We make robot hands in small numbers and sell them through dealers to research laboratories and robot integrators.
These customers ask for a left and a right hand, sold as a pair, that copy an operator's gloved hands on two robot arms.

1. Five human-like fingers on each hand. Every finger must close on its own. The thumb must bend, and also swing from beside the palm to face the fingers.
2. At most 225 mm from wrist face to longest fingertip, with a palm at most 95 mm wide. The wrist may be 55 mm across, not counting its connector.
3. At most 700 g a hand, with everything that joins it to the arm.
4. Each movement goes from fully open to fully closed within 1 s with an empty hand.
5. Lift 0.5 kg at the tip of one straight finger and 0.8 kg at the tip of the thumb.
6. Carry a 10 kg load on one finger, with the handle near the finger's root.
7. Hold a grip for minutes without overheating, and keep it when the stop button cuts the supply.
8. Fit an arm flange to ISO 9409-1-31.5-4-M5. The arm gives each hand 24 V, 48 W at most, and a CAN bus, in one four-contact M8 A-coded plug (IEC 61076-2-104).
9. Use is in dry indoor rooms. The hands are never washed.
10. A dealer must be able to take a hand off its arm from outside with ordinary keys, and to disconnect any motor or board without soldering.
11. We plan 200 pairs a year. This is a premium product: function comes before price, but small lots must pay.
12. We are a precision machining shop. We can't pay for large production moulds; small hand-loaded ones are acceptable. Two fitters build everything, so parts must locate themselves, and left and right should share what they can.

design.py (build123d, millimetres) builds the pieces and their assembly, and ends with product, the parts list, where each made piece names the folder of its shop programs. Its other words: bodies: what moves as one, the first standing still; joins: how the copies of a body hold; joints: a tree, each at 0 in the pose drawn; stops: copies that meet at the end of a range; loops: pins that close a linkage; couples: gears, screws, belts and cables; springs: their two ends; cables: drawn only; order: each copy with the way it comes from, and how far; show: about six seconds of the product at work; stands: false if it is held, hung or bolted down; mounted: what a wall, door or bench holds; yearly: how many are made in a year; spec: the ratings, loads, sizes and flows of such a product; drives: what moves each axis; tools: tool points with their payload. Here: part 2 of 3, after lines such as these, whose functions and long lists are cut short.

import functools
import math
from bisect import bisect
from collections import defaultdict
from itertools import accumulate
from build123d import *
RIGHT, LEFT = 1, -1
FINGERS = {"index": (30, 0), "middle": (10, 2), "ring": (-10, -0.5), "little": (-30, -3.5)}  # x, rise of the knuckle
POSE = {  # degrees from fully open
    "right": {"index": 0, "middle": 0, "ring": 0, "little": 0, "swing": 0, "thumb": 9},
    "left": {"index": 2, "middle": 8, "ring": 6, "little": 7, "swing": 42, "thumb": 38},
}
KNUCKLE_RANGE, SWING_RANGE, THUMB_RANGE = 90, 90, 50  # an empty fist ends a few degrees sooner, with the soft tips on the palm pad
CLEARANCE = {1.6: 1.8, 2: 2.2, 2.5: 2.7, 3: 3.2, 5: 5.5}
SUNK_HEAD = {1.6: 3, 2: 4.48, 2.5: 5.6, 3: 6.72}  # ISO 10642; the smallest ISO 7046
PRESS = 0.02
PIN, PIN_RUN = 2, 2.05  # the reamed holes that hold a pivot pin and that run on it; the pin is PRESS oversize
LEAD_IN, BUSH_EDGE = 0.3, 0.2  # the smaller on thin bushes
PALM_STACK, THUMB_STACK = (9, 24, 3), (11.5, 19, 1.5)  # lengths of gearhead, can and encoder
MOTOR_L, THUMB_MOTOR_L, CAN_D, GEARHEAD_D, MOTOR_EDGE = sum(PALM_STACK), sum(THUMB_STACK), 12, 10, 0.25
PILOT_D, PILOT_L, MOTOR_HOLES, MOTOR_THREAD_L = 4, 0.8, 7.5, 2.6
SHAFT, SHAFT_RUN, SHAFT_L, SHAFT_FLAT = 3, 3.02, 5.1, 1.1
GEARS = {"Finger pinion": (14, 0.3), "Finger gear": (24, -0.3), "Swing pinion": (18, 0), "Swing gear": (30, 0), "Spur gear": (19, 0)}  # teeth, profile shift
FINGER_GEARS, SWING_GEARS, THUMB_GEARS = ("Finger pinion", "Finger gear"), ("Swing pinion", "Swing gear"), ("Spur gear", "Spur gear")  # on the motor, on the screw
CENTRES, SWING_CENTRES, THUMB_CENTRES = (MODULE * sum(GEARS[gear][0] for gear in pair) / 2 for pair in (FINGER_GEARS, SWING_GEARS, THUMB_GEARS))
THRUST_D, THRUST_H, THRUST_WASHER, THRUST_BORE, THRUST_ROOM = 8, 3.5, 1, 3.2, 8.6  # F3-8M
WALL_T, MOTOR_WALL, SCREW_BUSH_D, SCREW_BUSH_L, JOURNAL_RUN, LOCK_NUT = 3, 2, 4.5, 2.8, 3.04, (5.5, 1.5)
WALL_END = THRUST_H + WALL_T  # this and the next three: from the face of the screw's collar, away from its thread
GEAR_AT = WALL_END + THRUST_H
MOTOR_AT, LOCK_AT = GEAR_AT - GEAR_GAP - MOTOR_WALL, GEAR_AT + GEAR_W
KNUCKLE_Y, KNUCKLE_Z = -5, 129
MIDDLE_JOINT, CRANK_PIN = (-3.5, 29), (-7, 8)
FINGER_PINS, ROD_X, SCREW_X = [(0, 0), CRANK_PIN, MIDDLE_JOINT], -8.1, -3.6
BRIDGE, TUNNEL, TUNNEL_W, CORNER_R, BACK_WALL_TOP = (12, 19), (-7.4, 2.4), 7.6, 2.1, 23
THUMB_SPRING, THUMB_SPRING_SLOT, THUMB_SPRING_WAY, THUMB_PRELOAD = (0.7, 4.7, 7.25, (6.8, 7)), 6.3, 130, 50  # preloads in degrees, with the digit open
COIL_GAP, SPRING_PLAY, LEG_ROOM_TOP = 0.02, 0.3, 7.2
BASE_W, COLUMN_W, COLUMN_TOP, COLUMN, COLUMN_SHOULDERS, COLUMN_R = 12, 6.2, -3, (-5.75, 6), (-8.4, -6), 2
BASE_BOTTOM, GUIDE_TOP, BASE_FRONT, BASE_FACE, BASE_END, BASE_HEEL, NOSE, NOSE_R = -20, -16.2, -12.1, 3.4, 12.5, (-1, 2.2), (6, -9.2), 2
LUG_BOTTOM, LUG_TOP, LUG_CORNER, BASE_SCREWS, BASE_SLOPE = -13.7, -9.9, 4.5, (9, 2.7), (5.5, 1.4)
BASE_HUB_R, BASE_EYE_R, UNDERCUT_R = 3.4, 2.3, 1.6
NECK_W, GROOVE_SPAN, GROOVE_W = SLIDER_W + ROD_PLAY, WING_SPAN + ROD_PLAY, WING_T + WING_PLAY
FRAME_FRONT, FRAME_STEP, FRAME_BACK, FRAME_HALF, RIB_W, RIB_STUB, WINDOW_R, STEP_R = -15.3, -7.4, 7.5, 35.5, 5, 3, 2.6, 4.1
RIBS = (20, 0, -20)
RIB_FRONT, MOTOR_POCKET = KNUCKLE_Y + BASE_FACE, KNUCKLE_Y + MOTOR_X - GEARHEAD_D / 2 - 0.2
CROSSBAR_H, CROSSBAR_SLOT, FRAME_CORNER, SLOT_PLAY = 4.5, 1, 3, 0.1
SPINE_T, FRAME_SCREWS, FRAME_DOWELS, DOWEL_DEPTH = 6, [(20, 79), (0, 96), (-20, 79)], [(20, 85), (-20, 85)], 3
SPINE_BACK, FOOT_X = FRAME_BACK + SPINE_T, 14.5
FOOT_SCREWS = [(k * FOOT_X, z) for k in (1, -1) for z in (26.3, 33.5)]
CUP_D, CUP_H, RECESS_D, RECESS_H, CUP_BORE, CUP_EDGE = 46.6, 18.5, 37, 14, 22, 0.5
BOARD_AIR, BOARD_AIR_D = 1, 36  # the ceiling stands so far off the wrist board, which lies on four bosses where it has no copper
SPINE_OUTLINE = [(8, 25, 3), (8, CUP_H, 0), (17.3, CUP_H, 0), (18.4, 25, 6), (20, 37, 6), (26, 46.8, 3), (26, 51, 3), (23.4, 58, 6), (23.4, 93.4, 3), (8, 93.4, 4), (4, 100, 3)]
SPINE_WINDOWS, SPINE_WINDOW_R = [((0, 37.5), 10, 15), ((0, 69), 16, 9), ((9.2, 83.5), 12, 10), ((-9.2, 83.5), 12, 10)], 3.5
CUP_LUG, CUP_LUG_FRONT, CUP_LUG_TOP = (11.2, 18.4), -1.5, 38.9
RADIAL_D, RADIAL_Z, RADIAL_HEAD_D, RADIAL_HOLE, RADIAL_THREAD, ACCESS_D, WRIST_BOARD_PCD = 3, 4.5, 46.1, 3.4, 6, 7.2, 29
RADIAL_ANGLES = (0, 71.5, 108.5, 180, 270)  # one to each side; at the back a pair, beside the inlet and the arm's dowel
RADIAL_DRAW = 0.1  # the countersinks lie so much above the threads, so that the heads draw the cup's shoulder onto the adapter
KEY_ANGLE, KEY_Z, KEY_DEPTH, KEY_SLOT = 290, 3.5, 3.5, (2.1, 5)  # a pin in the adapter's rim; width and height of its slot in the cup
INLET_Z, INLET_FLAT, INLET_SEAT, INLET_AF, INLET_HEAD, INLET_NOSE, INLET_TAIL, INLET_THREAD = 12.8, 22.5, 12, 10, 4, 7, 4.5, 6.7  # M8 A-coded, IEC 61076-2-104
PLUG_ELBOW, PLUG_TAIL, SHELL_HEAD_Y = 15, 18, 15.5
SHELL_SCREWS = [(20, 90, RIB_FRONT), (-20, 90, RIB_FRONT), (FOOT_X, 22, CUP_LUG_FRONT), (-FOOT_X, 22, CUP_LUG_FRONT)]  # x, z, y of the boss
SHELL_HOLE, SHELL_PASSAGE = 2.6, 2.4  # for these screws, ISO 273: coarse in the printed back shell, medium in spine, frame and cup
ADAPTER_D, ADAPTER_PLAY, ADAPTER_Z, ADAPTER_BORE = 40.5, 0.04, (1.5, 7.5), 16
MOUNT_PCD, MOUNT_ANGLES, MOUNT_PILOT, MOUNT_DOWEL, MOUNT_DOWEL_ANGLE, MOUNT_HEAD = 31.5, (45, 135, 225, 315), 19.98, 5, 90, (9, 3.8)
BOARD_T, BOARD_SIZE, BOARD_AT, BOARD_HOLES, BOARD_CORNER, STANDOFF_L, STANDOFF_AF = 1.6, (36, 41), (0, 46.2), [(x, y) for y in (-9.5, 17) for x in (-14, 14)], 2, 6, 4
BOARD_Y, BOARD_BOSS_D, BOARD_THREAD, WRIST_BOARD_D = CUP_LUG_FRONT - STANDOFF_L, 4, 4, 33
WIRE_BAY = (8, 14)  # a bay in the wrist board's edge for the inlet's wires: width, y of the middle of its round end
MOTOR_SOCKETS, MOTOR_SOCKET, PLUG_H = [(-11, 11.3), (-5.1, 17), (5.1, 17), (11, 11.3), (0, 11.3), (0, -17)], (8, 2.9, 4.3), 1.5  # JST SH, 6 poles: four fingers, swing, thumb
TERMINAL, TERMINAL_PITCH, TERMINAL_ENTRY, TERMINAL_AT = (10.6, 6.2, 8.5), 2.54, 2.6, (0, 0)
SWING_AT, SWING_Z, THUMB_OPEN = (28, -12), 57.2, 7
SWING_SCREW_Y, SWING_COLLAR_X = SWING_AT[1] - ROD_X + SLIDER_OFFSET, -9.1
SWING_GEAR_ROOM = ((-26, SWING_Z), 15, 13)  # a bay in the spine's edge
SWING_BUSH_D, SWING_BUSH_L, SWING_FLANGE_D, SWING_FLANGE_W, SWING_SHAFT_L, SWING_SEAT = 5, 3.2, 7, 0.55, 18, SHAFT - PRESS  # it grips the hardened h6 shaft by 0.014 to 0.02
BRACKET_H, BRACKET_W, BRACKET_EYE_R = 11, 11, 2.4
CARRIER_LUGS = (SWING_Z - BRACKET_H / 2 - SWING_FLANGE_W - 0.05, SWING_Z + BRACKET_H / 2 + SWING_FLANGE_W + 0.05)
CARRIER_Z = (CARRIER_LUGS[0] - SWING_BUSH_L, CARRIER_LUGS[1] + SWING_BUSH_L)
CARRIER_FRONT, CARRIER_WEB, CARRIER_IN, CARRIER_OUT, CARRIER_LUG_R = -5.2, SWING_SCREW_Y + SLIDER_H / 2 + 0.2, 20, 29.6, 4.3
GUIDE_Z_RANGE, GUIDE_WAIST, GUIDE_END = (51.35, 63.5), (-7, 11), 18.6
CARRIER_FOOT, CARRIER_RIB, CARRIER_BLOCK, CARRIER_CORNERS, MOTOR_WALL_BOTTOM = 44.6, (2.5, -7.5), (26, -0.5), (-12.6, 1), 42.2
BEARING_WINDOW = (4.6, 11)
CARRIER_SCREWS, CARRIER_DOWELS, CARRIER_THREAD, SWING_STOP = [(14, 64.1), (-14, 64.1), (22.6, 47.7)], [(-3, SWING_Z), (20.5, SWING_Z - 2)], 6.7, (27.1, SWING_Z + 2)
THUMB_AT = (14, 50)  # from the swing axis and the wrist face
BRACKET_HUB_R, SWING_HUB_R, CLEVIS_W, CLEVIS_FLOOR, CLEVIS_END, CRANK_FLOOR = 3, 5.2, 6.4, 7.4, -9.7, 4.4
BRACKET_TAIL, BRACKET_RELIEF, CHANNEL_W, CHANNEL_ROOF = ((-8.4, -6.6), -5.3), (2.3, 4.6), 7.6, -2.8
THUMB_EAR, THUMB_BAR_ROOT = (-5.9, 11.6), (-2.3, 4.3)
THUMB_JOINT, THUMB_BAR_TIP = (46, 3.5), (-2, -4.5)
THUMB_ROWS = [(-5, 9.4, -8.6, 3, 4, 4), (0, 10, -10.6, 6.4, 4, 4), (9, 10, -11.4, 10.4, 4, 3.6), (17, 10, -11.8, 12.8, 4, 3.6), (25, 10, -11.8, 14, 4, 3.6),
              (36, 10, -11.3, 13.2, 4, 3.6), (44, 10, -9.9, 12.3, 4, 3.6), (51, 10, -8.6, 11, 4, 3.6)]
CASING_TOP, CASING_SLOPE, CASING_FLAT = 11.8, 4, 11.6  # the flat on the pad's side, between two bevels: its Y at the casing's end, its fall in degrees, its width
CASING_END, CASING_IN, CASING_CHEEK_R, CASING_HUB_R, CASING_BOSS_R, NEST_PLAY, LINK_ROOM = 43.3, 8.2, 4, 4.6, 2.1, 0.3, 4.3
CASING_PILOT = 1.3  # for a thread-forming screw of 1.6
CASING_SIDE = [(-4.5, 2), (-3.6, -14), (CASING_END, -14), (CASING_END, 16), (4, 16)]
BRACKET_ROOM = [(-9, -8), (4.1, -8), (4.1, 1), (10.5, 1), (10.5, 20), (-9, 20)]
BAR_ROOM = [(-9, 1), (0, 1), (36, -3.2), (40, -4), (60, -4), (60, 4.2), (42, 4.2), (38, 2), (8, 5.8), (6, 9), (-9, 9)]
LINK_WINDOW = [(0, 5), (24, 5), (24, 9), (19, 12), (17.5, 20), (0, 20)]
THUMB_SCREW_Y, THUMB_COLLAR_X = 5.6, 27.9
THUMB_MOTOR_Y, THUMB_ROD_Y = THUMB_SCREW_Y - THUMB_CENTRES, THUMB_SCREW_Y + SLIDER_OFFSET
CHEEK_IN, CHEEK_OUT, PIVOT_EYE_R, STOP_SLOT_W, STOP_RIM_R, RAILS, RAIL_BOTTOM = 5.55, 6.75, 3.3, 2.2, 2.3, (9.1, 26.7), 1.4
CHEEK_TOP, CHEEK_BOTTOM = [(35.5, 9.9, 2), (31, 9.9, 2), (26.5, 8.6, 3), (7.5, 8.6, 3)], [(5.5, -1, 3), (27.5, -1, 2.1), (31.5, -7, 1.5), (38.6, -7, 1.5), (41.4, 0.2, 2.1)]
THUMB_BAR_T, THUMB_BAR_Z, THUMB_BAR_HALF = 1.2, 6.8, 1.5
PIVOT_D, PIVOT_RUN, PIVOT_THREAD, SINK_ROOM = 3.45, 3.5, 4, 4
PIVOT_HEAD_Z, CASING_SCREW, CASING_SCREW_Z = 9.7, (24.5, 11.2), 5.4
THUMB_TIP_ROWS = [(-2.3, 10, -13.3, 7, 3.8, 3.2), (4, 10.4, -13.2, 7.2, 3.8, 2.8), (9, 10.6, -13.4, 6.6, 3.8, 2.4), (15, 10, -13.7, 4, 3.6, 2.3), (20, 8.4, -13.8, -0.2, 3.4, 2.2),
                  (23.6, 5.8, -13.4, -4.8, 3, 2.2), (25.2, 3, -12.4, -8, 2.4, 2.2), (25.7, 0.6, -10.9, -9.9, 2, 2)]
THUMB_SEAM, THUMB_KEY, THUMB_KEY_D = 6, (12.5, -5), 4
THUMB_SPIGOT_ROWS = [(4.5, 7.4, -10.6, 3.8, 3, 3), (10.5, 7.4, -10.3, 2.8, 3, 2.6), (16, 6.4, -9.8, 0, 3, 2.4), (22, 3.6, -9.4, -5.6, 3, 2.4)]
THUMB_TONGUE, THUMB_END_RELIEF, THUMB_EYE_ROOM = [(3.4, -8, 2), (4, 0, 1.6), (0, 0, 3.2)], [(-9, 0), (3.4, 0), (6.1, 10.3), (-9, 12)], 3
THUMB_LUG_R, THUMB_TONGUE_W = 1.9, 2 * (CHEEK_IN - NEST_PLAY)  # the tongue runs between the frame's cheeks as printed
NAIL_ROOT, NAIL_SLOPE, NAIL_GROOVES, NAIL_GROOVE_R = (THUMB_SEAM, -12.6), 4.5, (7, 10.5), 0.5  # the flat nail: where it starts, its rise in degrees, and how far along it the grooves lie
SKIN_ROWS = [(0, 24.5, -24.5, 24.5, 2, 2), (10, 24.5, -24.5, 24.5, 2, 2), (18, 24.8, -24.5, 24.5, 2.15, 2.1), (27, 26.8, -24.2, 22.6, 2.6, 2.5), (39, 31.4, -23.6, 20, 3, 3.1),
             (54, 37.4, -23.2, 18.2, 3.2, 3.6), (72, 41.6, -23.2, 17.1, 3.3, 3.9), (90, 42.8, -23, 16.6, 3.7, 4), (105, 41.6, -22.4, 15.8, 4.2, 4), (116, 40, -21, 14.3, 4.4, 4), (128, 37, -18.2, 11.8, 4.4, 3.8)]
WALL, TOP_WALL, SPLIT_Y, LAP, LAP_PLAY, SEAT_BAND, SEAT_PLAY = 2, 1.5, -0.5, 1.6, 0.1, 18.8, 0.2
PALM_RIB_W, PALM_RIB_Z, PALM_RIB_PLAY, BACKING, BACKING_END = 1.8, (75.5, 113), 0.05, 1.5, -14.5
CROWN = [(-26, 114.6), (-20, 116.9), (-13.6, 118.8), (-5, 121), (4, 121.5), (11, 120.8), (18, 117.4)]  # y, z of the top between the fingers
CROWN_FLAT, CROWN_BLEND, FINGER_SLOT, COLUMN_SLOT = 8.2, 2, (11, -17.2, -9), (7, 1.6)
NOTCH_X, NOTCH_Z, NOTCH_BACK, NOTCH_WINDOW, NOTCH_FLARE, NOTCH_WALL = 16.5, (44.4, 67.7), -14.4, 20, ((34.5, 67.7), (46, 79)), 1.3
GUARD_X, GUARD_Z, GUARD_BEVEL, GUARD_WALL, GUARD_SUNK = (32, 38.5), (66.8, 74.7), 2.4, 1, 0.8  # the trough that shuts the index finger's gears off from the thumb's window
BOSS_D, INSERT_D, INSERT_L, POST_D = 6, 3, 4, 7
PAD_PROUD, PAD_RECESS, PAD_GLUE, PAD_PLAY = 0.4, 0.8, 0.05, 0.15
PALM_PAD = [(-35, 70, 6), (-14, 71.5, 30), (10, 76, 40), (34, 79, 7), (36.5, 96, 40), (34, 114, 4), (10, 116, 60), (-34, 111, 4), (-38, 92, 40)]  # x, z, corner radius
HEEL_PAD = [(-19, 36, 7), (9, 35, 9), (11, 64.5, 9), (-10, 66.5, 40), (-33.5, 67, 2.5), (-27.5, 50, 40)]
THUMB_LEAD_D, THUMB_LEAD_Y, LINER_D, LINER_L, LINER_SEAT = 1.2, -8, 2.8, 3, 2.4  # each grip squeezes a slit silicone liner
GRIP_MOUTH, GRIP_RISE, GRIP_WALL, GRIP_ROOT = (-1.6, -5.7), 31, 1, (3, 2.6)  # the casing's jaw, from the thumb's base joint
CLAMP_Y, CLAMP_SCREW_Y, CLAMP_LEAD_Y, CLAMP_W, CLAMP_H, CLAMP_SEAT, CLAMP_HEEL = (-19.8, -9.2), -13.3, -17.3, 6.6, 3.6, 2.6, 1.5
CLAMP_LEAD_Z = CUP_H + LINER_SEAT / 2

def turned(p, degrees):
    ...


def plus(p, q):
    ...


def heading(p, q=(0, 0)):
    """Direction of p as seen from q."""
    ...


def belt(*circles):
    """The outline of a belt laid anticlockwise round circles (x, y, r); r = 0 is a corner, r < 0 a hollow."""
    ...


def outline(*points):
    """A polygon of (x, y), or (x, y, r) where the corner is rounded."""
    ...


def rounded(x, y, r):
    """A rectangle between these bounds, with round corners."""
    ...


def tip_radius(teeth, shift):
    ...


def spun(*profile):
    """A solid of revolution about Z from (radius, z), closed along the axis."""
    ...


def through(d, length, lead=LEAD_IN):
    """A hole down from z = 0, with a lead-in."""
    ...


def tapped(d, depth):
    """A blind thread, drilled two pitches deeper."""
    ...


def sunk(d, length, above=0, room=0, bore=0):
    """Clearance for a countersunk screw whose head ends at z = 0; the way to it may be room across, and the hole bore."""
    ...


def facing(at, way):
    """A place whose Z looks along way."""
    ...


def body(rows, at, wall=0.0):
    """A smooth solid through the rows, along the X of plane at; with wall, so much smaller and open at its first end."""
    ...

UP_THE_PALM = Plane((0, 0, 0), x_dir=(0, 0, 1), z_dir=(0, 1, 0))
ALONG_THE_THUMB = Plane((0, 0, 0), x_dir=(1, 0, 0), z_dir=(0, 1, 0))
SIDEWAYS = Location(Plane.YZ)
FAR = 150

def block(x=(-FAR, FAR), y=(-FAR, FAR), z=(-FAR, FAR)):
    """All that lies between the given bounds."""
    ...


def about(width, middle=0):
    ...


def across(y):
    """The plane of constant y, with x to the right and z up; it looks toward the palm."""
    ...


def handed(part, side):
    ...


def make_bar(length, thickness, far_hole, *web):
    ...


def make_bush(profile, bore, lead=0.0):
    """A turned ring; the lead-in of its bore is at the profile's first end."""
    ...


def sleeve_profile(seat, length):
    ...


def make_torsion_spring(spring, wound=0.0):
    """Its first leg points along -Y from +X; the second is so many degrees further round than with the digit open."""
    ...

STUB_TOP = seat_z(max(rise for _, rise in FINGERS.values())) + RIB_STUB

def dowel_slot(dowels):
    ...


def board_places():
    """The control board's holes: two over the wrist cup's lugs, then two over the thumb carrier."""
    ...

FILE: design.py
def spine_screws():
    """x, z and size of the countersunk screws that enter from the back."""
    return [(*p, 2.5) for p in FRAME_SCREWS + CARRIER_SCREWS] + [(*p, 3) for p in FOOT_SCREWS]


def make_spine(side):
    """The plate that ties frame and thumb carrier to the wrist; its two feet stand on the cup."""
    with BuildPart() as part:
        extrude(across(SPINE_BACK) * outline(*SPINE_OUTLINE, *[(-x, z, r) for x, z, r in SPINE_OUTLINE[::-1]]), SPINE_T)
        for at, width, height in [*SPINE_WINDOWS, SWING_GEAR_ROOM]:
            with BuildSketch(across(SPINE_BACK)):
                with Locations(at):
                    RectangleRounded(width, height, SPINE_WINDOW_R)
            extrude(amount=SPINE_T, mode=Mode.SUBTRACT)
        holes = [(x, z, sunk(d, SPINE_T)) for x, z, d in spine_screws()] + [(x, z, through(PIN, SPINE_T)) for x, z in FRAME_DOWELS + CARRIER_DOWELS]
        for x, z, hole in holes + [(x, z, through(SHELL_PASSAGE, SPINE_T, 0)) for x, z, _ in SHELL_SCREWS]:
            with Locations(facing((x, SPINE_BACK, z), (0, 1, 0))):
                add(hole, mode=Mode.SUBTRACT)
    return handed(part.part, side)


def on_circle(d, angles):
    return [turned((d / 2, 0), a) for a in angles]


def radial(d, angle, z):
    """A place on a rim of diameter d, looking outward."""
    return facing((*turned((d / 2, 0), angle), z), (*turned((1, 0), angle), 0))


WRIST_BOARD_HOLES = on_circle(WRIST_BOARD_PCD, MOUNT_ANGLES)


def cup_profile():
    return [(CUP_D / 2 - CUP_EDGE, 0), (CUP_D / 2, CUP_EDGE), (CUP_D / 2, CUP_H - CUP_EDGE), (CUP_D / 2 - CUP_EDGE, CUP_H)]


def recess_profile():
    return [(ADAPTER_D / 2 + CUP_EDGE, 0), (ADAPTER_D / 2, CUP_EDGE), (ADAPTER_D / 2, ADAPTER_Z[1]), (RECESS_D / 2, ADAPTER_Z[1]), (RECESS_D / 2, RECESS_H), (CUP_BORE / 2, RECESS_H)]


def ceiling_plan():
    """What is milled out of the cup's ceiling, round the wrist board's bosses."""
    with BuildSketch() as sketch:
        Circle(BOARD_AIR_D / 2)
        for angle in MOUNT_ANGLES:
            add(belt(*[(*turned((d / 2, 0), angle), BOARD_BOSS_D / 2) for d in (WRIST_BOARD_PCD, CUP_D)]), mode=Mode.SUBTRACT)
        fillet([v for v in sketch.vertices() if abs(v.Y) > 1 and math.hypot(v.X, v.Y) > WRIST_BOARD_D / 2], CORNER_R)
    return sketch.sketch


def make_wrist_cup():
    """A keyed socket for the arm's adapter, a recess with four bosses for the connector board, and two lugs for the spine."""
    with BuildPart() as part:
        add(spun(*cup_profile()))
        with BuildSketch(Plane.XY.offset(CUP_H)):
            with Locations(*[(k * sum(CUP_LUG) / 2, (CUP_LUG_FRONT + FRAME_BACK) / 2) for k in (-1, 1)]):
                RectangleRounded(CUP_LUG[1] - CUP_LUG[0], FRAME_BACK - CUP_LUG_FRONT, CUP_EDGE)
        extrude(amount=CUP_LUG_TOP - CUP_H)
        add(spun(*recess_profile(), (CUP_BORE / 2, CUP_LUG_TOP)), mode=Mode.SUBTRACT)
        extrude(Plane.XY.offset(RECESS_H) * ceiling_plan(), BOARD_AIR, mode=Mode.SUBTRACT)
        extrude(belt(*[(*turned((d / 2, 0), KEY_ANGLE), KEY_SLOT[0] / 2) for d in (RECESS_D, FAR)]), KEY_SLOT[1], mode=Mode.SUBTRACT)
        extrude(across(INLET_FLAT) * belt((0, INLET_Z, INLET_SEAT / 2), (0, FAR, INLET_SEAT / 2)), -FAR, mode=Mode.SUBTRACT)
        holes = [((*p, RECESS_H), (0, 0, -1), through(2, CUP_H - RECESS_H, 0)) for p in WRIST_BOARD_HOLES] + [((0, INLET_FLAT, INLET_Z), (0, 1, 0), tapped(8, INLET_THREAD))]
        holes += [((*p, RADIAL_Z + RADIAL_DRAW), (*p, 0), sunk(RADIAL_D, (CUP_D - ADAPTER_D) / 2, 1, bore=RADIAL_HOLE)) for p in on_circle(RADIAL_HEAD_D, RADIAL_ANGLES)]
        holes += [((x, FRAME_BACK, z), (0, 1, 0), through(d, FRAME_BACK - CUP_LUG_FRONT, 0)) for places, d in ((FOOT_SCREWS, 3), (SHELL_SCREWS[2:], SHELL_PASSAGE)) for x, z, *_ in places]
        holes += [((x, CUP_LUG_FRONT, z), (0, -1, 0), tapped(2, BOARD_THREAD)) for x, z in board_places()[:2]] + [((0, CLAMP_SCREW_Y, CUP_H), (0, 0, 1), through(2, CUP_H - RECESS_H, 0))]
        for at, way, hole in holes:
            with Locations(facing(at, way)):
                add(hole, mode=Mode.SUBTRACT)
    return part.part


def adapter_profile():
    (low, high), r, pilot = ADAPTER_Z, (ADAPTER_D - ADAPTER_PLAY) / 2, MOUNT_PILOT / 2
    return [(pilot - LEAD_IN, 0), (pilot, LEAD_IN), (pilot, low), (r, low), (r, high - CUP_EDGE), (r - CUP_EDGE, high)]


def make_arm_adapter():
    """It is bolted to the arm first; the hand is then pushed over it and its key, and drawn down by five radial screws."""
    (low, high), (head, depth) = ADAPTER_Z, MOUNT_HEAD
    with BuildPart() as part:
        add(make_bush(adapter_profile(), ADAPTER_BORE))
        for angle in MOUNT_ANGLES:
            extrude(Plane.XY.offset(high) * belt(*[(*turned((r, 0), angle), head / 2) for r in (MOUNT_PCD / 2, ADAPTER_D)]), -depth, mode=Mode.SUBTRACT)
        with Locations(*on_circle(MOUNT_PCD, MOUNT_ANGLES)):
            Cylinder(CLEARANCE[5] / 2, FAR, mode=Mode.SUBTRACT)
        with Locations(facing((*turned((MOUNT_PCD / 2, 0), MOUNT_DOWEL_ANGLE), low), (0, 0, -1))):
            add(through(MOUNT_DOWEL, high), mode=Mode.SUBTRACT)
        with Locations(*[radial(ADAPTER_D - ADAPTER_PLAY, angle, RADIAL_Z) for angle in RADIAL_ANGLES]):
            add(tapped(RADIAL_D, RADIAL_THREAD), mode=Mode.SUBTRACT)
        with Locations(radial(ADAPTER_D - ADAPTER_PLAY, KEY_ANGLE, KEY_Z)):
            add(through(PIN, KEY_DEPTH + 1), mode=Mode.SUBTRACT)
    return part.part


def make_lead_clamp():
    """A saddle that presses the thumb's lead onto the wrist cup; its heel in the cup's bore keeps it from turning."""
    (front, back), r = CLAMP_Y, LINER_SEAT / 2
    half = [(LINER_L / 2, front), (LINER_L / 2, CLAMP_LEAD_Y + r), (CLAMP_W / 2, CLAMP_LEAD_Y + 2 * r), (CLAMP_W / 2, back)]
    with BuildPart() as part:
        extrude(Plane.XY.offset(CUP_H - CLAMP_HEEL) * outline(*half, *[(-x, y) for x, y in half[::-1]]), CLAMP_HEEL + CLAMP_H)
        with BuildSketch():
            Circle(CUP_D / 2)
            Circle(CUP_BORE / 2 - NEST_PLAY, mode=Mode.SUBTRACT)
        extrude(amount=CUP_H, mode=Mode.SUBTRACT)
        extrude(Plane.YZ * belt((CLAMP_LEAD_Y, CLAMP_LEAD_Z, r), (CLAMP_LEAD_Y, 0, r)), FAR, both=True, mode=Mode.SUBTRACT)
        with Locations((0, CLAMP_SCREW_Y, CUP_H)):
            add(spun((CLEARANCE[2] / 2, 0), (CLEARANCE[2] / 2, CLAMP_SEAT), (SUNK_HEAD[2] / 2, CLAMP_SEAT), (SUNK_HEAD[2] / 2, CLAMP_H)), mode=Mode.SUBTRACT)
    return part.part


def make_control_board():
    with BuildPart() as part:
        with BuildSketch():
            RectangleRounded(*BOARD_SIZE, BOARD_CORNER)
            with Locations(*BOARD_HOLES):
                Circle(CLEARANCE[2] / 2, mode=Mode.SUBTRACT)
        extrude(amount=BOARD_T)
    return part.part


def make_wrist_board():
    with BuildPart() as part:
        with BuildSketch():
            Circle(WRIST_BOARD_D / 2)
            add(belt(*[(0, y, WIRE_BAY[0] / 2) for y in (WIRE_BAY[1], FAR)]), mode=Mode.SUBTRACT)
            with Locations(*WRIST_BOARD_HOLES):
                Circle(CLEARANCE[2] / 2, mode=Mode.SUBTRACT)
        extrude(amount=BOARD_T)
    return part.part


# ---------------------------------------------------------------- thumb swing

def swing_x(along):
    """The x of what lies so far along the swing's drive."""
    return SWING_COLLAR_X - along


def bearing_window():
    """Bounds in x and z of the window through which the inner thrust bearing goes in."""
    return (swing_x(THRUST_H), swing_x(THRUST_H) + BEARING_WINDOW[0]), (0, SWING_Z + BEARING_WINDOW[1] / 2)


def make_thumb_carrier(side):
    """One piece for the whole swing: the walls for motor and screw, the nut's guide, and two lugs for the shaft."""
    (x, y), screw, end, motor_z = SWING_AT, SWING_SCREW_Y, swing_x(MOTOR_AT + MOTOR_WALL), SWING_Z - SWING_CENTRES
    (rib, rib_front), (toe, heel), slot = CARRIER_RIB, CARRIER_CORNERS, (PILOT_D + SLOT_PLAY) / 2
    with BuildPart() as part:
        lugs = belt((x, y, CARRIER_LUG_R), (x + CARRIER_LUG_R, heel, 0), (CARRIER_OUT, FRAME_BACK, 0), (CARRIER_IN, FRAME_BACK, 0), (CARRIER_IN, toe, 0))
        extrude(Plane.XY.offset(CARRIER_Z[0]) * lugs, CARRIER_Z[1] - CARRIER_Z[0])
        foot = outline((CARRIER_IN, rib_front), (CARRIER_IN + rib, rib_front), (CARRIER_IN + rib, CARRIER_BLOCK[1], CORNER_R), CARRIER_BLOCK, (CARRIER_BLOCK[0], FRAME_BACK), (CARRIER_IN, FRAME_BACK))
        extrude(Plane.XY.offset(CARRIER_FOOT) * foot, CARRIER_Z[0] - CARRIER_FOOT)
        add(block((end, CARRIER_IN), (CARRIER_FRONT, FRAME_BACK), (GUIDE_Z_RANGE[0], CARRIER_Z[1])))
        add(block((end, end + MOTOR_WALL), (CARRIER_FRONT, FRAME_BACK), (MOTOR_WALL_BOTTOM, GUIDE_Z_RANGE[0])))
        add(block(x=GUIDE_WAIST, z=(GUIDE_Z_RANGE[1], FAR)), mode=Mode.SUBTRACT)
        with BuildSketch(across(CARRIER_FRONT)):
            with Locations(*board_places()[2:]):
                Circle(BOARD_BOSS_D / 2)
        extrude(amount=CARRIER_FRONT - BOARD_Y)
        extrude(Plane.YZ.offset(GUIDE_END) * rounded((-FAR, CARRIER_WEB), CARRIER_LUGS, CORNER_R), FAR, mode=Mode.SUBTRACT)
        for width, ys in ((NECK_W, (-FAR, CARRIER_WEB)), (GROOVE_SPAN, about(GROOVE_W, screw))):
            add(block((SWING_COLLAR_X, GUIDE_END + 1), ys, about(width, SWING_Z)), mode=Mode.SUBTRACT)
        extrude(across(screw + THRUST_ROOM / 2) * rounded(*bearing_window(), UNDERCUT_R), FAR, mode=Mode.SUBTRACT)
        extrude(Plane.YZ.offset(end) * belt((screw, motor_z, slot), (screw, 0, slot)), MOTOR_WALL, mode=Mode.SUBTRACT)
        holes = [((end, screw, SWING_Z), (-1, 0, 0), through(THRUST_ROOM, swing_x(WALL_END) - end, 0)), ((swing_x(WALL_END), screw, SWING_Z), (-1, 0, 0), through(SCREW_BUSH_D, WALL_T))]
        holes += [((end, screw + k * MOTOR_HOLES / 2, motor_z), (-1, 0, 0), sunk(1.6, MOTOR_WALL)) for k in (-1, 1)]
        holes += [((x, y, CARRIER_Z[1]), (0, 0, 1), through(SWING_BUSH_D, FAR, 0))]
        holes += [((x, y, z), (0, 0, k), through(SWING_BUSH_D, 1)) for z, k in zip(CARRIER_LUGS, (1, -1))]
        holes += [((x, BOARD_Y, z), (0, -1, 0), tapped(2, BOARD_THREAD)) for x, z in board_places()[2:]]
        for places, hole in ((CARRIER_SCREWS, tapped(2.5, CARRIER_THREAD)), (CARRIER_DOWELS[:1], through(PIN_RUN, FRAME_BACK - CARRIER_WEB)), ([SWING_STOP], through(PIN, FRAME_BACK - CARRIER_WEB))):
            holes += [((x, FRAME_BACK, z), (0, 1, 0), hole) for x, z in places]
        for at, way, hole in holes:
            with Locations(facing(at, way)):
                add(hole, mode=Mode.SUBTRACT)
        extrude(dowel_slot(CARRIER_DOWELS), FRAME_BACK - CARRIER_WEB, mode=Mode.SUBTRACT)
        chamfer(part.edges(Select.LAST).group_by(Axis.Y)[-1], LEAD_IN)
    return handed(part.part, side)


def swing_bush_profile():
    r = (SWING_BUSH_D + PRESS) / 2
    return [(r - LEAD_IN, -SWING_BUSH_L), (r, LEAD_IN - SWING_BUSH_L), (r, 0), (SWING_FLANGE_D / 2, 0), (SWING_FLANGE_D / 2, SWING_FLANGE_W)]


def make_swing_bush():
    return make_bush(swing_bush_profile(), JOURNAL_RUN, LEAD_IN)


BRACKET_Y = about(BRACKET_H, SWING_Z - THUMB_AT[1])
SWING_CRANK = (CRANK_PIN[0] - THUMB_AT[0], -CRANK_PIN[1])  # X and Z of the crank's pin in the right bracket


def make_thumb_bracket(side):
    """Swings the thumb by its forked crank; carries the thumb's pivot, the bars' pin, a clevis for the thumb's link and an open channel for its lead."""
    axis, (low, high), half, ((tail, toe), sole) = -THUMB_AT[0], BRACKET_Y, BRACKET_W / 2, BRACKET_TAIL
    with BuildPart() as part:
        extrude(belt((axis, low, 0), (tail - CORNER_R, low - CORNER_R, -CORNER_R), (tail, sole, 0), (toe, sole, 0), (0, 0, BRACKET_HUB_R), (*BRACKET_RELIEF, -CORNER_R), (*THUMB_EAR, BRACKET_EYE_R),
                     (axis + half, high, 0), (axis, high, 0)), half, both=True)
        extrude(across(0) * belt((axis, 0, SWING_HUB_R), (FAR, 0, FAR / 5)), FAR, both=True, mode=Mode.INTERSECT)
        extrude(across(high) * belt((axis, 0, SWING_HUB_R), (*SWING_CRANK, BRACKET_EYE_R)), BRACKET_H)
        add(block(x=(-FAR, axis - CRANK_FLOOR), y=about(CLEVIS_W, (low + high) / 2)), mode=Mode.SUBTRACT)
        extrude(across(CLEVIS_FLOOR) * rounded((CLEVIS_END, FAR), about(CLEVIS_W), CORNER_R), -FAR, mode=Mode.SUBTRACT)
        for p, d in (((0, 0), PIVOT_RUN), (THUMB_BAR_ROOT, PIN), (THUMB_EAR, PIN)):
            with Locations((*p, half)):
                add(through(d, BRACKET_W), mode=Mode.SUBTRACT)
        for (x, z), d in (((axis, 0), SWING_SEAT), (SWING_CRANK, PIN)):
            with Locations(facing((x, high, z), (0, 1, 0))):
                add(through(d, BRACKET_H), mode=Mode.SUBTRACT)
        add(block(y=(-FAR, CHANNEL_ROOF), z=about(CHANNEL_W)), mode=Mode.SUBTRACT)
    return part.part if side == RIGHT else mirror(part.part, Plane.XY)


# ---------------------------------------------------------------- thumb

THUMB_BAR_L = math.dist(turned(THUMB_BAR_ROOT, -THUMB_OPEN), plus(THUMB_JOINT, THUMB_BAR_TIP))


def make_thumb_bar():
    return make_bar(THUMB_BAR_L, THUMB_BAR_T, PIN, THUMB_BAR_HALF)


def thumb_x(along):
    """The X of what lies so far along the thumb's drive."""
    return THUMB_COLLAR_X + along


def pin_sweep(width, short=0.0):
    """The arc that the bars' pin sweeps as the thumb closes; each end is so many degrees short."""
    start = heading(THUMB_BAR_ROOT) - THUMB_OPEN - THUMB_RANGE
    with BuildSketch() as sketch:
        SlotArc(Edge.make_circle(math.hypot(*THUMB_BAR_ROOT), start_angle=start + short, end_angle=start + THUMB_RANGE - short), width)
    return sketch.sketch


def stop_slot():
    """Wider than the pin, and so much shorter that the pin meets its ends."""
    return pin_sweep(STOP_SLOT_W, math.degrees((STOP_SLOT_W - PIN - 2 * PRESS) / 2 / math.hypot(*THUMB_BAR_ROOT)))

def cheek_outline():
    """The thumb frame, seen from the side."""
    with BuildSketch() as sketch:
        add(outline((0, -PIVOT_EYE_R), *CHEEK_BOTTOM, plus(THUMB_JOINT, (0, -PIVOT_EYE_R)), plus(THUMB_JOINT, turned((PIVOT_EYE_R, 0), 75)), *CHEEK_TOP, (0, 6.5)))
        add(belt((0, 0, PIVOT_EYE_R), (*turned(THUMB_BAR_ROOT, -THUMB_OPEN), STOP_RIM_R)))
        add(pin_sweep(2 * STOP_RIM_R))
        with Locations(THUMB_JOINT):
            Circle(PIVOT_EYE_R)
    return sketch.sketch


def thumb_rooms():
    """What is milled away between the cheeks: bounds in X and in Y, and the radius of the corners."""
    wall, wall_end, face, face_end = (thumb_x(along) for along in (THRUST_H, WALL_END, MOTOR_AT, MOTOR_AT + MOTOR_WALL))
    return [((-FAR, RAILS[0]), (-FAR, FAR), UNDERCUT_R), ((RAILS[1], wall), (-FAR, FAR), UNDERCUT_R), ((-FAR, face), (-FAR, RAIL_BOTTOM), 1.05),
            ((wall_end, FAR), (RAIL_BOTTOM, FAR), UNDERCUT_R), ((face_end, FAR), (-FAR, FAR), 0)]


def make_thumb_frame():
    """The thumb's bone. Two cheeks carry both pivots; between them lie the nut's rails and the walls for screw and motor. The ends of the arc slots are its stops."""
    slot = (PILOT_D + SLOT_PLAY) / 2
    with BuildPart() as part:
        extrude(cheek_outline(), CHEEK_OUT, both=True)
        for xs, (low, high), r in thumb_rooms():
            extrude(across(high) * rounded(xs, about(2 * CHEEK_IN), r), high - low, mode=Mode.SUBTRACT)
        for width, ys in ((NECK_W, (-FAR, FAR)), (GROOVE_SPAN, about(GROOVE_W, THUMB_SCREW_Y))):
            add(block((0, THUMB_COLLAR_X), ys, about(width)), mode=Mode.SUBTRACT)
        extrude(Plane.YZ.offset(thumb_x(MOTOR_AT)) * belt((THUMB_MOTOR_Y, 0, slot), (-FAR, 0, slot)), MOTOR_WALL, mode=Mode.SUBTRACT)
        extrude(stop_slot(), FAR, both=True, mode=Mode.SUBTRACT)
        holes = [((thumb_x(WALL_END), THUMB_SCREW_Y, 0), (1, 0, 0), through(SCREW_BUSH_D, WALL_T))] + [((*p, CHEEK_OUT), (0, 0, 1), through(PIVOT_D, FAR, BUSH_EDGE)) for p in ((0, 0), THUMB_JOINT)]
        holes += [((thumb_x(MOTOR_AT + MOTOR_WALL), THUMB_MOTOR_Y, k * MOTOR_HOLES / 2), (1, 0, 0), sunk(1.6, MOTOR_WALL + 0.5, FAR, SINK_ROOM)) for k in (-1, 1)]
        for at, way, hole in holes:
            with Locations(facing(at, way)):
                add(hole, mode=Mode.SUBTRACT)
    return part.part


def pivot_profile():
    return [(r, z - CHEEK_OUT) for r, z in sleeve_profile(PIVOT_D, 2 * CHEEK_OUT)]


def make_pivot_sleeve():
    """A pivot of the thumb, pressed through both cheeks; a screw in each end holds a half of the casing."""
    with BuildPart() as part:
        add(spun(*pivot_profile()))
        with Locations(*[facing((0, 0, k * CHEEK_OUT), (0, 0, k)) for k in (-1, 1)]):
            add(tapped(2, PIVOT_THREAD), mode=Mode.SUBTRACT)
    return part.part


def make_thumb_spring(hand):
    return make_torsion_spring(THUMB_SPRING, thumb_linkage(POSE[hand]["thumb"])[1])


THUMB_GRIP = Pos(*GRIP_MOUTH) * Rot(0, 0, -GRIP_RISE)  # its X runs along the lead, toward the motor


def make_thumb_casing(mirrored):
    """Half of the thumb's cover; it lies flat on the frame's cheek and has a nest for motor, gears, nut and bars. A jaw behind the motor grips the lead."""
    face, tips, (head, can, _) = thumb_x(MOTOR_AT), tip_radius(*GEARS[THUMB_GEARS[0]]), THUMB_STACK
    with BuildPart() as part:
        add(body(THUMB_ROWS, ALONG_THE_THUMB))
        add(block(z=(0, FAR)), mode=Mode.INTERSECT)
        with BuildSketch():
            add(outline(*CASING_SIDE))
            Circle(CASING_HUB_R)
            with Locations(THUMB_JOINT):
                Circle(CASING_CHEEK_R)
        extrude(amount=FAR, mode=Mode.INTERSECT)
        facets = outline((0, -FAR), (FAR, -FAR), (FAR, FAR), (CASING_FLAT / 2 - FAR, FAR), (0, CASING_FLAT / 2))
        extrude(Pos(CASING_END, CASING_TOP) * Rot(0, 0, -CASING_SLOPE) * (Plane.YZ * facets), FAR, both=True, mode=Mode.SUBTRACT)
        with BuildSketch():
            add(offset(cheek_outline(), NEST_PLAY, kind=Kind.INTERSECTION, mode=Mode.PRIVATE))
            add(outline(*BRACKET_ROOM))
            add(rounded((CASING_END - 2, FAR), (-4.6, 9), 0))
        extrude(amount=CHEEK_OUT, mode=Mode.SUBTRACT)
        with BuildSketch():
            add(outline(*BAR_ROOM))
            with Locations(THUMB_JOINT):
                Circle(CASING_CHEEK_R + 1)
            with Locations((0, 0), THUMB_JOINT):  # the bosses that bear on the cheek
                Circle(CASING_BOSS_R, mode=Mode.SUBTRACT)
        extrude(amount=CASING_IN, mode=Mode.SUBTRACT)
        extrude(outline(*LINK_WINDOW), LINK_ROOM, mode=Mode.SUBTRACT)
        gears = (thumb_x(GEAR_AT) - NEST_PLAY, thumb_x(LOCK_AT) + NEST_PLAY)
        motor = [(CAN_D / 2, face - head - can - NEST_PLAY), (CAN_D / 2, face - head + NEST_PLAY), (tips, face - head + 2), (tips, gears[1]), (SHAFT / 2, gears[1]), (SHAFT / 2, gears[1] + 1)]
        screw = [(THRUST_D / 2, THUMB_COLLAR_X - NEST_PLAY), (THRUST_D / 2, gears[0]), (tips, gears[0]), (tips, gears[1]), (LOCK_NUT[0] * 0.58, gears[1]), (LOCK_NUT[0] * 0.58, CASING_END)]
        for y, steps in ((THUMB_MOTOR_Y, [(GEARHEAD_D / 2, 0), (GEARHEAD_D / 2, motor[0][1]), *motor]), (THUMB_SCREW_Y, screw)):
            with Locations(facing((0, y, 0), (1, 0, 0))):
                add(spun(*[(r + NEST_PLAY, z) for r, z in steps]), mode=Mode.SUBTRACT)
        top = LINER_SEAT / 2 + GRIP_WALL
        extrude(THUMB_GRIP * outline((0, -GRIP_ROOT[0]), (LINER_L, -GRIP_ROOT[1]), (LINER_L, top), (0, top)), CHEEK_OUT)
        with Locations(THUMB_GRIP * SIDEWAYS):
            add(spun((LINER_SEAT / 2, 0), (LINER_SEAT / 2, LINER_L)), mode=Mode.SUBTRACT)
        with Locations(*[(*p, PIVOT_HEAD_Z) for p in ((0, 0), THUMB_JOINT)]):
            add(sunk(2, FAR, 2), mode=Mode.SUBTRACT)
        with Locations(CASING_SCREW):
            if mirrored:
                Cylinder(CASING_PILOT / 2, FAR, mode=Mode.SUBTRACT)
            else:
                add(spun((CLEARANCE[1.6] / 2, 0), (CLEARANCE[1.6] / 2, CASING_SCREW_Z), (1.7, CASING_SCREW_Z), (1.7, FAR)), mode=Mode.SUBTRACT)
    return mirror(part.part, Plane.XY) if mirrored else part.part


@functools.cache
def thumb_skin():
    with BuildPart() as part:
        add(body(THUMB_TIP_ROWS, ALONG_THE_THUMB))
        with Locations(Location(NAIL_ROOT, NAIL_SLOPE)):
            add(block(y=(-FAR, 0)), mode=Mode.SUBTRACT)
    return part.part


@functools.cache
def thumb_spigot():
    with BuildPart() as part:
        add(body(THUMB_SPIGOT_ROWS, ALONG_THE_THUMB))
        with Locations(Location(THUMB_KEY)):
            Cylinder(THUMB_KEY_D / 2, FAR, mode=Mode.SUBTRACT)
    return part.part


def make_thumb_end():
    with BuildPart() as part:
        add(thumb_skin())
        add(block(x=(-FAR, THUMB_SEAM)), mode=Mode.INTERSECT)
        with BuildSketch():  # room for the casing's cheeks and end as the joint closes
            Circle(CASING_CHEEK_R + 0.4)
            add(outline(*THUMB_END_RELIEF))
            with Locations(THUMB_BAR_TIP):  # the way in for the bars' pin
                Circle(PIN * 0.7)
        extrude(amount=FAR, both=True, mode=Mode.SUBTRACT)
        extrude(belt(*[(*p, THUMB_EYE_ROOM) for p in ((0, 0), THUMB_BAR_TIP, turned(THUMB_BAR_TIP, 20))]), CASING_IN + NEST_PLAY, both=True, mode=Mode.SUBTRACT)
        extrude(belt((*THUMB_BAR_TIP, THUMB_LUG_R), *THUMB_TONGUE), THUMB_TONGUE_W / 2, both=True)
        add(thumb_spigot())
        wire, coil, _, legs = THUMB_SPRING
        r = (coil + wire) / 2
        toe = (legs[1] + SPRING_PLAY, wire + SPRING_PLAY - r)
        with BuildSketch():  # the spring's coil, its way in, the sweep of its first leg, and the floor that the second presses on
            Circle(r + SPRING_PLAY - 0.05)
            add(outline((0, -r), (toe[0], -r), toe, plus(toe, turned((4 * r, 0), THUMB_SPRING_WAY)), (-2 * r, 2 * r), (-2 * r, -1), (0, -1)))
        extrude(amount=THUMB_SPRING_SLOT / 2, both=True, mode=Mode.SUBTRACT)
        Cylinder(PIVOT_RUN / 2, FAR, mode=Mode.SUBTRACT)
        with Locations(THUMB_BAR_TIP):
            Cylinder(PIN_RUN / 2, FAR, mode=Mode.SUBTRACT)
    return part.part


def thumb_form():
    """The outside of the thumb's end, with the two grooves across its nail."""
    with BuildPart() as part:
        add(thumb_skin())
        with Locations(*[plus(NAIL_ROOT, turned((along, 0), NAIL_SLOPE)) for along in NAIL_GROOVES]):
            Cylinder(NAIL_GROOVE_R, FAR, mode=Mode.SUBTRACT)
    return part.part


def make_thumb_tip():
    with BuildPart() as part:
        add(thumb_form())
        add(block(x=(THUMB_SEAM, FAR)), mode=Mode.INTERSECT)
        add(thumb_spigot(), mode=Mode.SUBTRACT)
    return part.part


# ---------------------------------------------------------------- shells and pads

@functools.cache
def skin(depth=0.0):
    """The outside of the palm, or what lies so much under it."""
    return body(SKIN_ROWS, UP_THE_PALM, depth)


def under_crown(drop):
    """All below the top of the palm, which steps from knuckle to knuckle."""
    stations = [(x + k * CROWN_FLAT, rise) for x, rise in sorted(FINGERS.values()) for k in (-1, 1)]
    stations = [(-60, stations[0][1]), *stations[1:-1], (60, stations[-1][1])]
    wires = []
    for x, rise in stations:
        top = [(x, y, z + rise - drop) for y, z in CROWN]
        wires.append(Wire([Edge.make_spline(top), *Wire.make_polygon([top[-1], (x, 40, 100), (x, 40, -9), (x, -40, -9), (x, -40, 100), top[0]], close=False).edges()]))
    return Solid.make_loft(wires, ruled=True)


def notch(grow):
    """The recess in which the thumb swings."""
    x, (low, high) = NOTCH_X - grow, NOTCH_Z
    shape = outline((x, low - grow, 2 + grow), (60, low - grow), (60, high + grow), (x, high + grow, 2 + grow))
    return Solid.extrude(across(NOTCH_BACK + grow) * shape, (0, -40, 0))


@functools.cache
def hollow_palm():
    with BuildPart() as room:
        add(skin(WALL))
        add(under_crown(TOP_WALL), mode=Mode.INTERSECT)
        add(notch(NOTCH_WALL), mode=Mode.SUBTRACT)
        add(block(z=(-FAR, SEAT_BAND)), mode=Mode.SUBTRACT)
        Cylinder((CUP_D + SEAT_PLAY) / 2, 2 * SEAT_BAND)  # the neck closes on the wrist cup
    with BuildPart() as part:
        add(skin())
        add(under_crown(0), mode=Mode.INTERSECT)
        flanks = part.faces().sort_by(SortBy.AREA)[-2:]
        fillet([edge for flank in flanks for edge in flank.edges() if edge.center().Z > KNUCKLE_Z + BASE_BOTTOM], CROWN_BLEND)
        add(room.part, mode=Mode.SUBTRACT)
        for x, _ in FINGERS.values():
            with BuildSketch(Plane.XY.offset(KNUCKLE_Z + LUG_BOTTOM - 3)):
                width, front, back = FINGER_SLOT
                with Locations((x, (front + back) / 2)):
                    RectangleRounded(width, back - front, 1.5)
                with Locations((x, (back + COLUMN_SLOT[1]) / 2 - 0.5)):
                    Rectangle(COLUMN_SLOT[0], COLUMN_SLOT[1] - back + 1)
            extrude(amount=30, mode=Mode.SUBTRACT)
        for angle in RADIAL_ANGLES:  # the adapter's screws seat in the cup, under these arches
            extrude(Rot(0, 0, angle) * (Plane.YZ * belt((0, RADIAL_Z, ACCESS_D / 2), (0, -FAR, ACCESS_D / 2))), FAR, mode=Mode.SUBTRACT)
    return part.part


def pad_prism(points, grow=0.0):
    face = outline(*points)
    return Solid.extrude(across(-8) * (Face(face.outer_wire().offset_2d(grow)) if grow else face), (0, -30, 0))


def trough(depth):
    """The outside of the gear guard, or what lies so much under it; its front end is round about the index finger's screw."""
    x, y, side, floor, bevel = FINGERS["index"][0], KNUCKLE_Y + SCREW_X, GUARD_X[1] - depth, GUARD_Z[0] + depth, GUARD_BEVEL - depth / 2
    profile = across(y) * outline((x, floor), (side - bevel, floor), (side, floor + bevel), (side, FAR), (x, FAR))
    with BuildPart() as part:
        extrude(profile, -FAR)
        revolve(profile, Axis((x, y, 0), (0, 0, -1)), 90)
    return part.part


@functools.cache
def gear_guard():
    """A trough through both shells, round the index finger's gears. Its floor laps over three sides of the thumb carrier, which is the rest of the floor."""
    inner, (low, high), (toe, heel) = GUARD_X[0], GUARD_Z, CARRIER_CORNERS
    with BuildPart() as part:
        add(trough(0))
        extrude(across(0) * outline(*NOTCH_FLARE, (inner, NOTCH_FLARE[1][1]), (inner, NOTCH_Z[1])), FAR, both=True)
        add(trough(GUARD_WALL), mode=Mode.SUBTRACT)
        add(block(x=(inner, FAR), z=(low, high)), mode=Mode.INTERSECT)
        add(block((CARRIER_OUT - GUARD_WALL, inner), (heel + GUARD_WALL / 2, FAR), (low, low + GUARD_WALL)))
        add(block((NOTCH_WINDOW - GUARD_WALL, inner), (NOTCH_BACK, toe), (low, NOTCH_Z[1] + NOTCH_WALL)))
        add(skin(GUARD_SUNK), mode=Mode.INTERSECT)
    return part.part


@functools.cache
def palm_shell():
    with BuildPart() as bosses:
        for pad in (PALM_PAD, HEEL_PAD):  # the wall keeps its thickness behind the pads' recesses
            add(pad_prism(pad, BACKING))
        add(block(y=(BACKING_END, FAR)), mode=Mode.SUBTRACT)  # on the flank the backing ends in a ledge, not a feather edge
        add(skin(WALL + PAD_RECESS), mode=Mode.SUBTRACT)
        for x, rise in FINGERS.values():
            add(block(about(BASE_W + 2 * NEST_PLAY, x), (KNUCKLE_Y + BASE_FRONT - NEST_PLAY, FAR), (KNUCKLE_Z + rise + BASE_BOTTOM - NEST_PLAY, FAR)), mode=Mode.SUBTRACT)
        for x, z, end in SHELL_SCREWS:
            with BuildSketch(across(end)):
                with Locations((x, z)):
                    Circle(BOSS_D / 2)
            extrude(amount=30)
        (low, high), bar, ribs = PALM_RIB_Z, FRAME_FRONT - PALM_RIB_PLAY, RIB_FRONT - PALM_RIB_PLAY
        for x in RIBS:  # these lead a grip's force into the frame
            extrude(Plane.YZ.offset(x) * outline((-30, low), (bar, low), (bar, STUB_TOP + NEST_PLAY), (ribs, STUB_TOP + NEST_PLAY), (ribs, high), (-30, high)), PALM_RIB_W / 2, both=True)
        add(skin(WALL - 0.6), mode=Mode.INTERSECT)
        add(under_crown(TOP_WALL - 0.6), mode=Mode.INTERSECT)
    with BuildPart() as part:
        add(hollow_palm())
        add(block(y=(-FAR, SPLIT_Y + LAP)), mode=Mode.INTERSECT)
        add(skin(WALL / 2 - LAP_PLAY) & block(y=(SPLIT_Y, FAR)), mode=Mode.SUBTRACT)
        add(bosses.part)
        add(notch(0), mode=Mode.SUBTRACT)
        window = outline((NOTCH_WINDOW, NOTCH_Z[0]), (60, NOTCH_Z[0]), (60, NOTCH_FLARE[1][1]), NOTCH_FLARE[1], (*NOTCH_FLARE[0], 6), (NOTCH_WINDOW, NOTCH_Z[1]))
        extrude(across(SPLIT_Y + 2 * LAP) * window, 40, mode=Mode.SUBTRACT)
        add(gear_guard() & block(y=(-FAR, SPLIT_Y + LAP)))
        for pad in (PALM_PAD, HEEL_PAD):
            add(pad_prism(pad, PAD_PLAY) - skin(PAD_RECESS), mode=Mode.SUBTRACT)
        with Locations(*[facing((x, end, z), (0, 1, 0)) for x, z, end in SHELL_SCREWS]):
            add(spun((INSERT_D / 2, 0), (INSERT_D / 2, -INSERT_L), (1.2, -INSERT_L), (1.2, -INSERT_L - 2)), mode=Mode.SUBTRACT)
    return part.part


@functools.cache
def back_shell():
    """The back of the hand"""
    with BuildPart() as posts:
        with BuildSketch(across(SPINE_BACK)):
            with Locations(*[(x, z) for x, z, *_ in SHELL_SCREWS]):
                Circle(POST_D / 2)
        extrude(amount=-20)
        add(skin(WALL - 0.6), mode=Mode.INTERSECT)
    with BuildPart() as part:
        add(hollow_palm())
        add(block(y=(SPLIT_Y + LAP_PLAY, FAR)), mode=Mode.INTERSECT)
        add(block(y=(-FAR, SPLIT_Y + LAP + LAP_PLAY)) - skin(WALL / 2 + LAP_PLAY), mode=Mode.SUBTRACT)
        add(block((NOTCH_WINDOW, FAR), (-FAR, SPLIT_Y + LAP + 2 * LAP_PLAY), (NOTCH_Z[0], NOTCH_FLARE[1][1] - 4)), mode=Mode.SUBTRACT)
        add(block(y=(-FAR, SPLIT_Y + LAP + LAP_PLAY), z=(-FAR, SEAT_BAND)), mode=Mode.SUBTRACT)  # round the cup the halves meet without a lap
        add(posts.part)
        add(gear_guard() & block(y=(SPLIT_Y + LAP + 2 * LAP_PLAY, FAR)))
        with Locations(*[facing((x, SHELL_HEAD_Y, z), (0, 1, 0)) for x, z, _ in SHELL_SCREWS]):
            add(sunk(2, 6, 12, bore=SHELL_HOLE), mode=Mode.SUBTRACT)
        extrude(across(SPINE_BACK) * belt((0, INLET_Z, INLET_AF * 0.62), (0, -FAR, INLET_AF * 0.62)), -30, mode=Mode.SUBTRACT)
    return part.part


def make_palm_shell(side):
    return handed(palm_shell(), side)


def make_back_shell(side):
    return handed(back_shell(), side)


def make_pad(points, side):
    with BuildPart() as part:
        add(pad_prism(points))
        add(skin(-PAD_PROUD), mode=Mode.INTERSECT)
        add(skin(PAD_RECESS - PAD_GLUE), mode=Mode.SUBTRACT)
    return handed(part.part, side)


def make_palm_pad(side):
    return make_pad(PALM_PAD, side)


def make_heel_pad(side):
    return make_pad(HEEL_PAD, side)


# ---------------------------------------------------------------- bought parts

def make_motor_case(stack):
    """Planetary gearhead, coreless motor and magnetic encoder; the shaft leaves z = 0 along +Z."""
    r, can, length, (head, _, encoder) = GEARHEAD_D / 2, CAN_D / 2, sum(stack), stack
    with BuildPart() as part:
        add(spun((r - 0.4, -length), (r, 0.4 - length), (r, encoder - length), (can, encoder - length), (can, -head), (r, -head), (r, -MOTOR_EDGE), (r - MOTOR_EDGE, 0), (PILOT_D / 2, 0), (PILOT_D / 2, PILOT_L)))
        with Locations((0, 0, PILOT_L)):
            add(through(SHAFT + 0.06, 6, 0), mode=Mode.SUBTRACT)
        with Locations((0, MOTOR_HOLES / 2, 0), (0, -MOTOR_HOLES / 2, 0)):
            add(through(1.6, MOTOR_THREAD_L + 0.4, 0), mode=Mode.SUBTRACT)
    return part.part


def make_motor_shaft():
    """The gear stops on the end of its flat."""
    with BuildPart() as part:
        add(spun((SHAFT / 2, PILOT_L - 5.95), (SHAFT / 2, SHAFT_L - LEAD_IN), (SHAFT / 2 - LEAD_IN, SHAFT_L)))
        add(block(x=(SHAFT_FLAT, FAR), z=(GEAR_AT - MOTOR_AT + LEAD_IN, FAR)), mode=Mode.SUBTRACT)
    return part.part


def make_housing_washer():
    return make_bush([(THRUST_D / 2, 0), (THRUST_D / 2, THRUST_WASHER)], THRUST_BORE)


def make_shaft_washer():
    """The turning washer of a thrust bearing, with the cage of balls under it."""
    cage, under = THRUST_D / 2 - 0.3, THRUST_H - THRUST_WASHER
    return make_bush([(cage, THRUST_WASHER), (cage, under), (THRUST_D / 2 - 0.1, under), (THRUST_D / 2 - 0.1, THRUST_H)], SHAFT_RUN)


def make_lock_nut():
    with BuildPart() as part:
        with BuildSketch():
            RegularPolygon(LOCK_NUT[0] / 2, 6, major_radius=False)
            Circle(SHAFT / 2, mode=Mode.SUBTRACT)
        extrude(amount=LOCK_NUT[1])
    return part.part


def make_pin(d, length):
    with BuildPart() as part:
        add(spun((0.4 * d, 0), (d / 2, 0.1 * d), (d / 2, length - 0.1 * d), (0.4 * d, length)))
    return part.part


def make_screw(kind, d, length):
    tip = [(0.39 * d, -length), (d / 2, 0.11 * d - length)]
    head = [(d / 2, 0), (d, 0), (d, 0.36 * d), (0.62 * d, 0.8 * d)] if kind == "ISO7045" else [(d / 2, (d - SUNK_HEAD[d]) / 2), (SUNK_HEAD[d] / 2, 0)]
    with BuildPart() as part:
        add(spun(*tip, *head))
        with BuildSketch(Plane.XY.offset(head[-1][1])):
            if kind == "ISO10642":
                RegularPolygon(0.32 * d, 6, major_radius=False)
            else:
                Rectangle(d, 0.22 * d)
                Rectangle(0.22 * d, d)
        extrude(amount=-0.45 * d, mode=Mode.SUBTRACT)
    return part.part


def make_insert():
    return make_bush([(INSERT_D / 2, -INSERT_L), (INSERT_D / 2, 0)], 2)


def make_liner():
    return make_bush([(LINER_D / 2, z) for z in (0, LINER_L)], THUMB_LEAD_D)


def make_standoff():
    with BuildPart() as part:
        with BuildSketch():
            RegularPolygon(STANDOFF_AF / 2, 6, major_radius=False)
        extrude(amount=STANDOFF_L)
        add(spun((1, -3), (1, 0)))
        with Locations((0, 0, STANDOFF_L)):
            add(through(2, BOARD_THREAD, 0), mode=Mode.SUBTRACT)
    return part.part


def make_socket(size):
    """A keyed wire-to-board socket with its plug in place."""
    width, depth, height = size
    with BuildPart() as part:
        Box(width, depth, height, align=(Align.CENTER, Align.CENTER, Align.MIN))
        Box(width - 1.2, depth - 0.8, height + PLUG_H, align=(Align.CENTER, Align.CENTER, Align.MIN))
        with Locations((0, depth / 2, height)):
            Box(width / 3, 0.8, height, mode=Mode.SUBTRACT)
    return part.part


def terminal_poles():
    return [(k - 1.5) * TERMINAL_PITCH for k in range(4)]


def make_terminal_block():
    """Four screw clamps; the wires enter from +Y."""
    with BuildPart() as part:
        Box(*TERMINAL, align=(Align.CENTER, Align.CENTER, Align.MIN))
        for x in terminal_poles():
            with Locations((x, 0, TERMINAL[2]), facing((x, TERMINAL[1] / 2, TERMINAL_ENTRY), (0, 1, 0))):
                add(through(1.8, 2, 0), mode=Mode.SUBTRACT)
    return part.part


def make_inlet():
    """M8 socket with four contacts; its hexagon seats on z = 0."""
    with BuildPart() as part:
        with BuildSketch():
            RegularPolygon(INLET_AF / 2, 6, major_radius=False)
        extrude(amount=INLET_HEAD)
        add(spun((3.5, -INLET_TAIL), (4, 0.5 - INLET_TAIL), (4, INLET_HEAD + INLET_NOSE)))
        with Locations((0, 0, INLET_HEAD + INLET_NOSE)):
            add(through(5.6, 5, 0), mode=Mode.SUBTRACT)
    return part.part


def make_inlet_plug():
    """The moulded, angled plug of the lead, from the mouth of its ring; the cable leaves along +X."""
    with BuildPart() as part:
        add(spun((4.8, 0), (4.8, INLET_NOSE + 1), (4, INLET_NOSE + 1), (4, INLET_NOSE + 2), (4.6, INLET_NOSE + 2), (4.6, PLUG_ELBOW + 3), (3, PLUG_ELBOW + 4.6)))
        with Locations(facing((0, 0, PLUG_ELBOW), (1, 0, 0))):
            add(spun((4.2, 0), (4.2, 10), (3.2, PLUG_TAIL)))
        add(spun((4, 0), (4, INLET_NOSE)), mode=Mode.SUBTRACT)
    return part.part


# ---------------------------------------------------------------- where each copy stands, and what it does

places, bodies = defaultdict(list), {"palms": []}
joins, joints, stops, loops, couples, springs, drives, tools, cables, order, mounted = ([] for _ in range(11))
SLEEVING = "dark grey plastic"
UP, DOWN, OUT, IN = (0, 1, 0), (0, -1, 0), (0, 0, 1), (0, 0, -1)  # in a side profile: along it, and across it


def put(piece, at, on):
    places[piece].append(at)
    name = f"{piece}-{len(places[piece])}"
    bodies.setdefault(on, []).append(name)
    return name


def point(at, p=(0, 0, 0)):
    return [round(v, 4) for v in (at * Pos(*p)).position]


def way(at, v=OUT):
    return [round(c, 6) for c in (at * Pos(*v)).position - at.position]


def axes(origin, x_dir, z_dir):
    return Location(Plane(origin, x_dir=x_dir, z_dir=z_dir))


def step(copies, at=None, side=OUT, travel=20):
    """One step of the order: the copies come from that side of place at."""
    return {"put": [copies] if isinstance(copies, str) else list(copies), **({"from": way(at, side), "travel": travel} if at else {})}


def group(name, *steps):
    order.append({"group": name, "steps": list(steps)})
    return "@" + name


def hinge(name, on, moves, at, limits=None):
    joints.append({"name": name, "type": "hinge", "on": on, "moves": moves, "at": point(at), "axis": way(at), **({"range": [round(v, 2) for v in limits]} if limits else {})})


def loop(a, b, at):
    loops.append({"between": [a, b], "at": point(at), "axis": way(at)})


def pin(length, at, into, on):
    """A pivot pin, centred across the profile and pressed into one piece."""
    name = put(f"Pin {PIN}x{length}", at * Pos(0, 0, -length / 2), on)
    joins.append([name, into, "press"])
    return name


def stop(joint, at, *between):
    stops.append({"joint": joint, "at": round(at, 2), "between": list(between)})
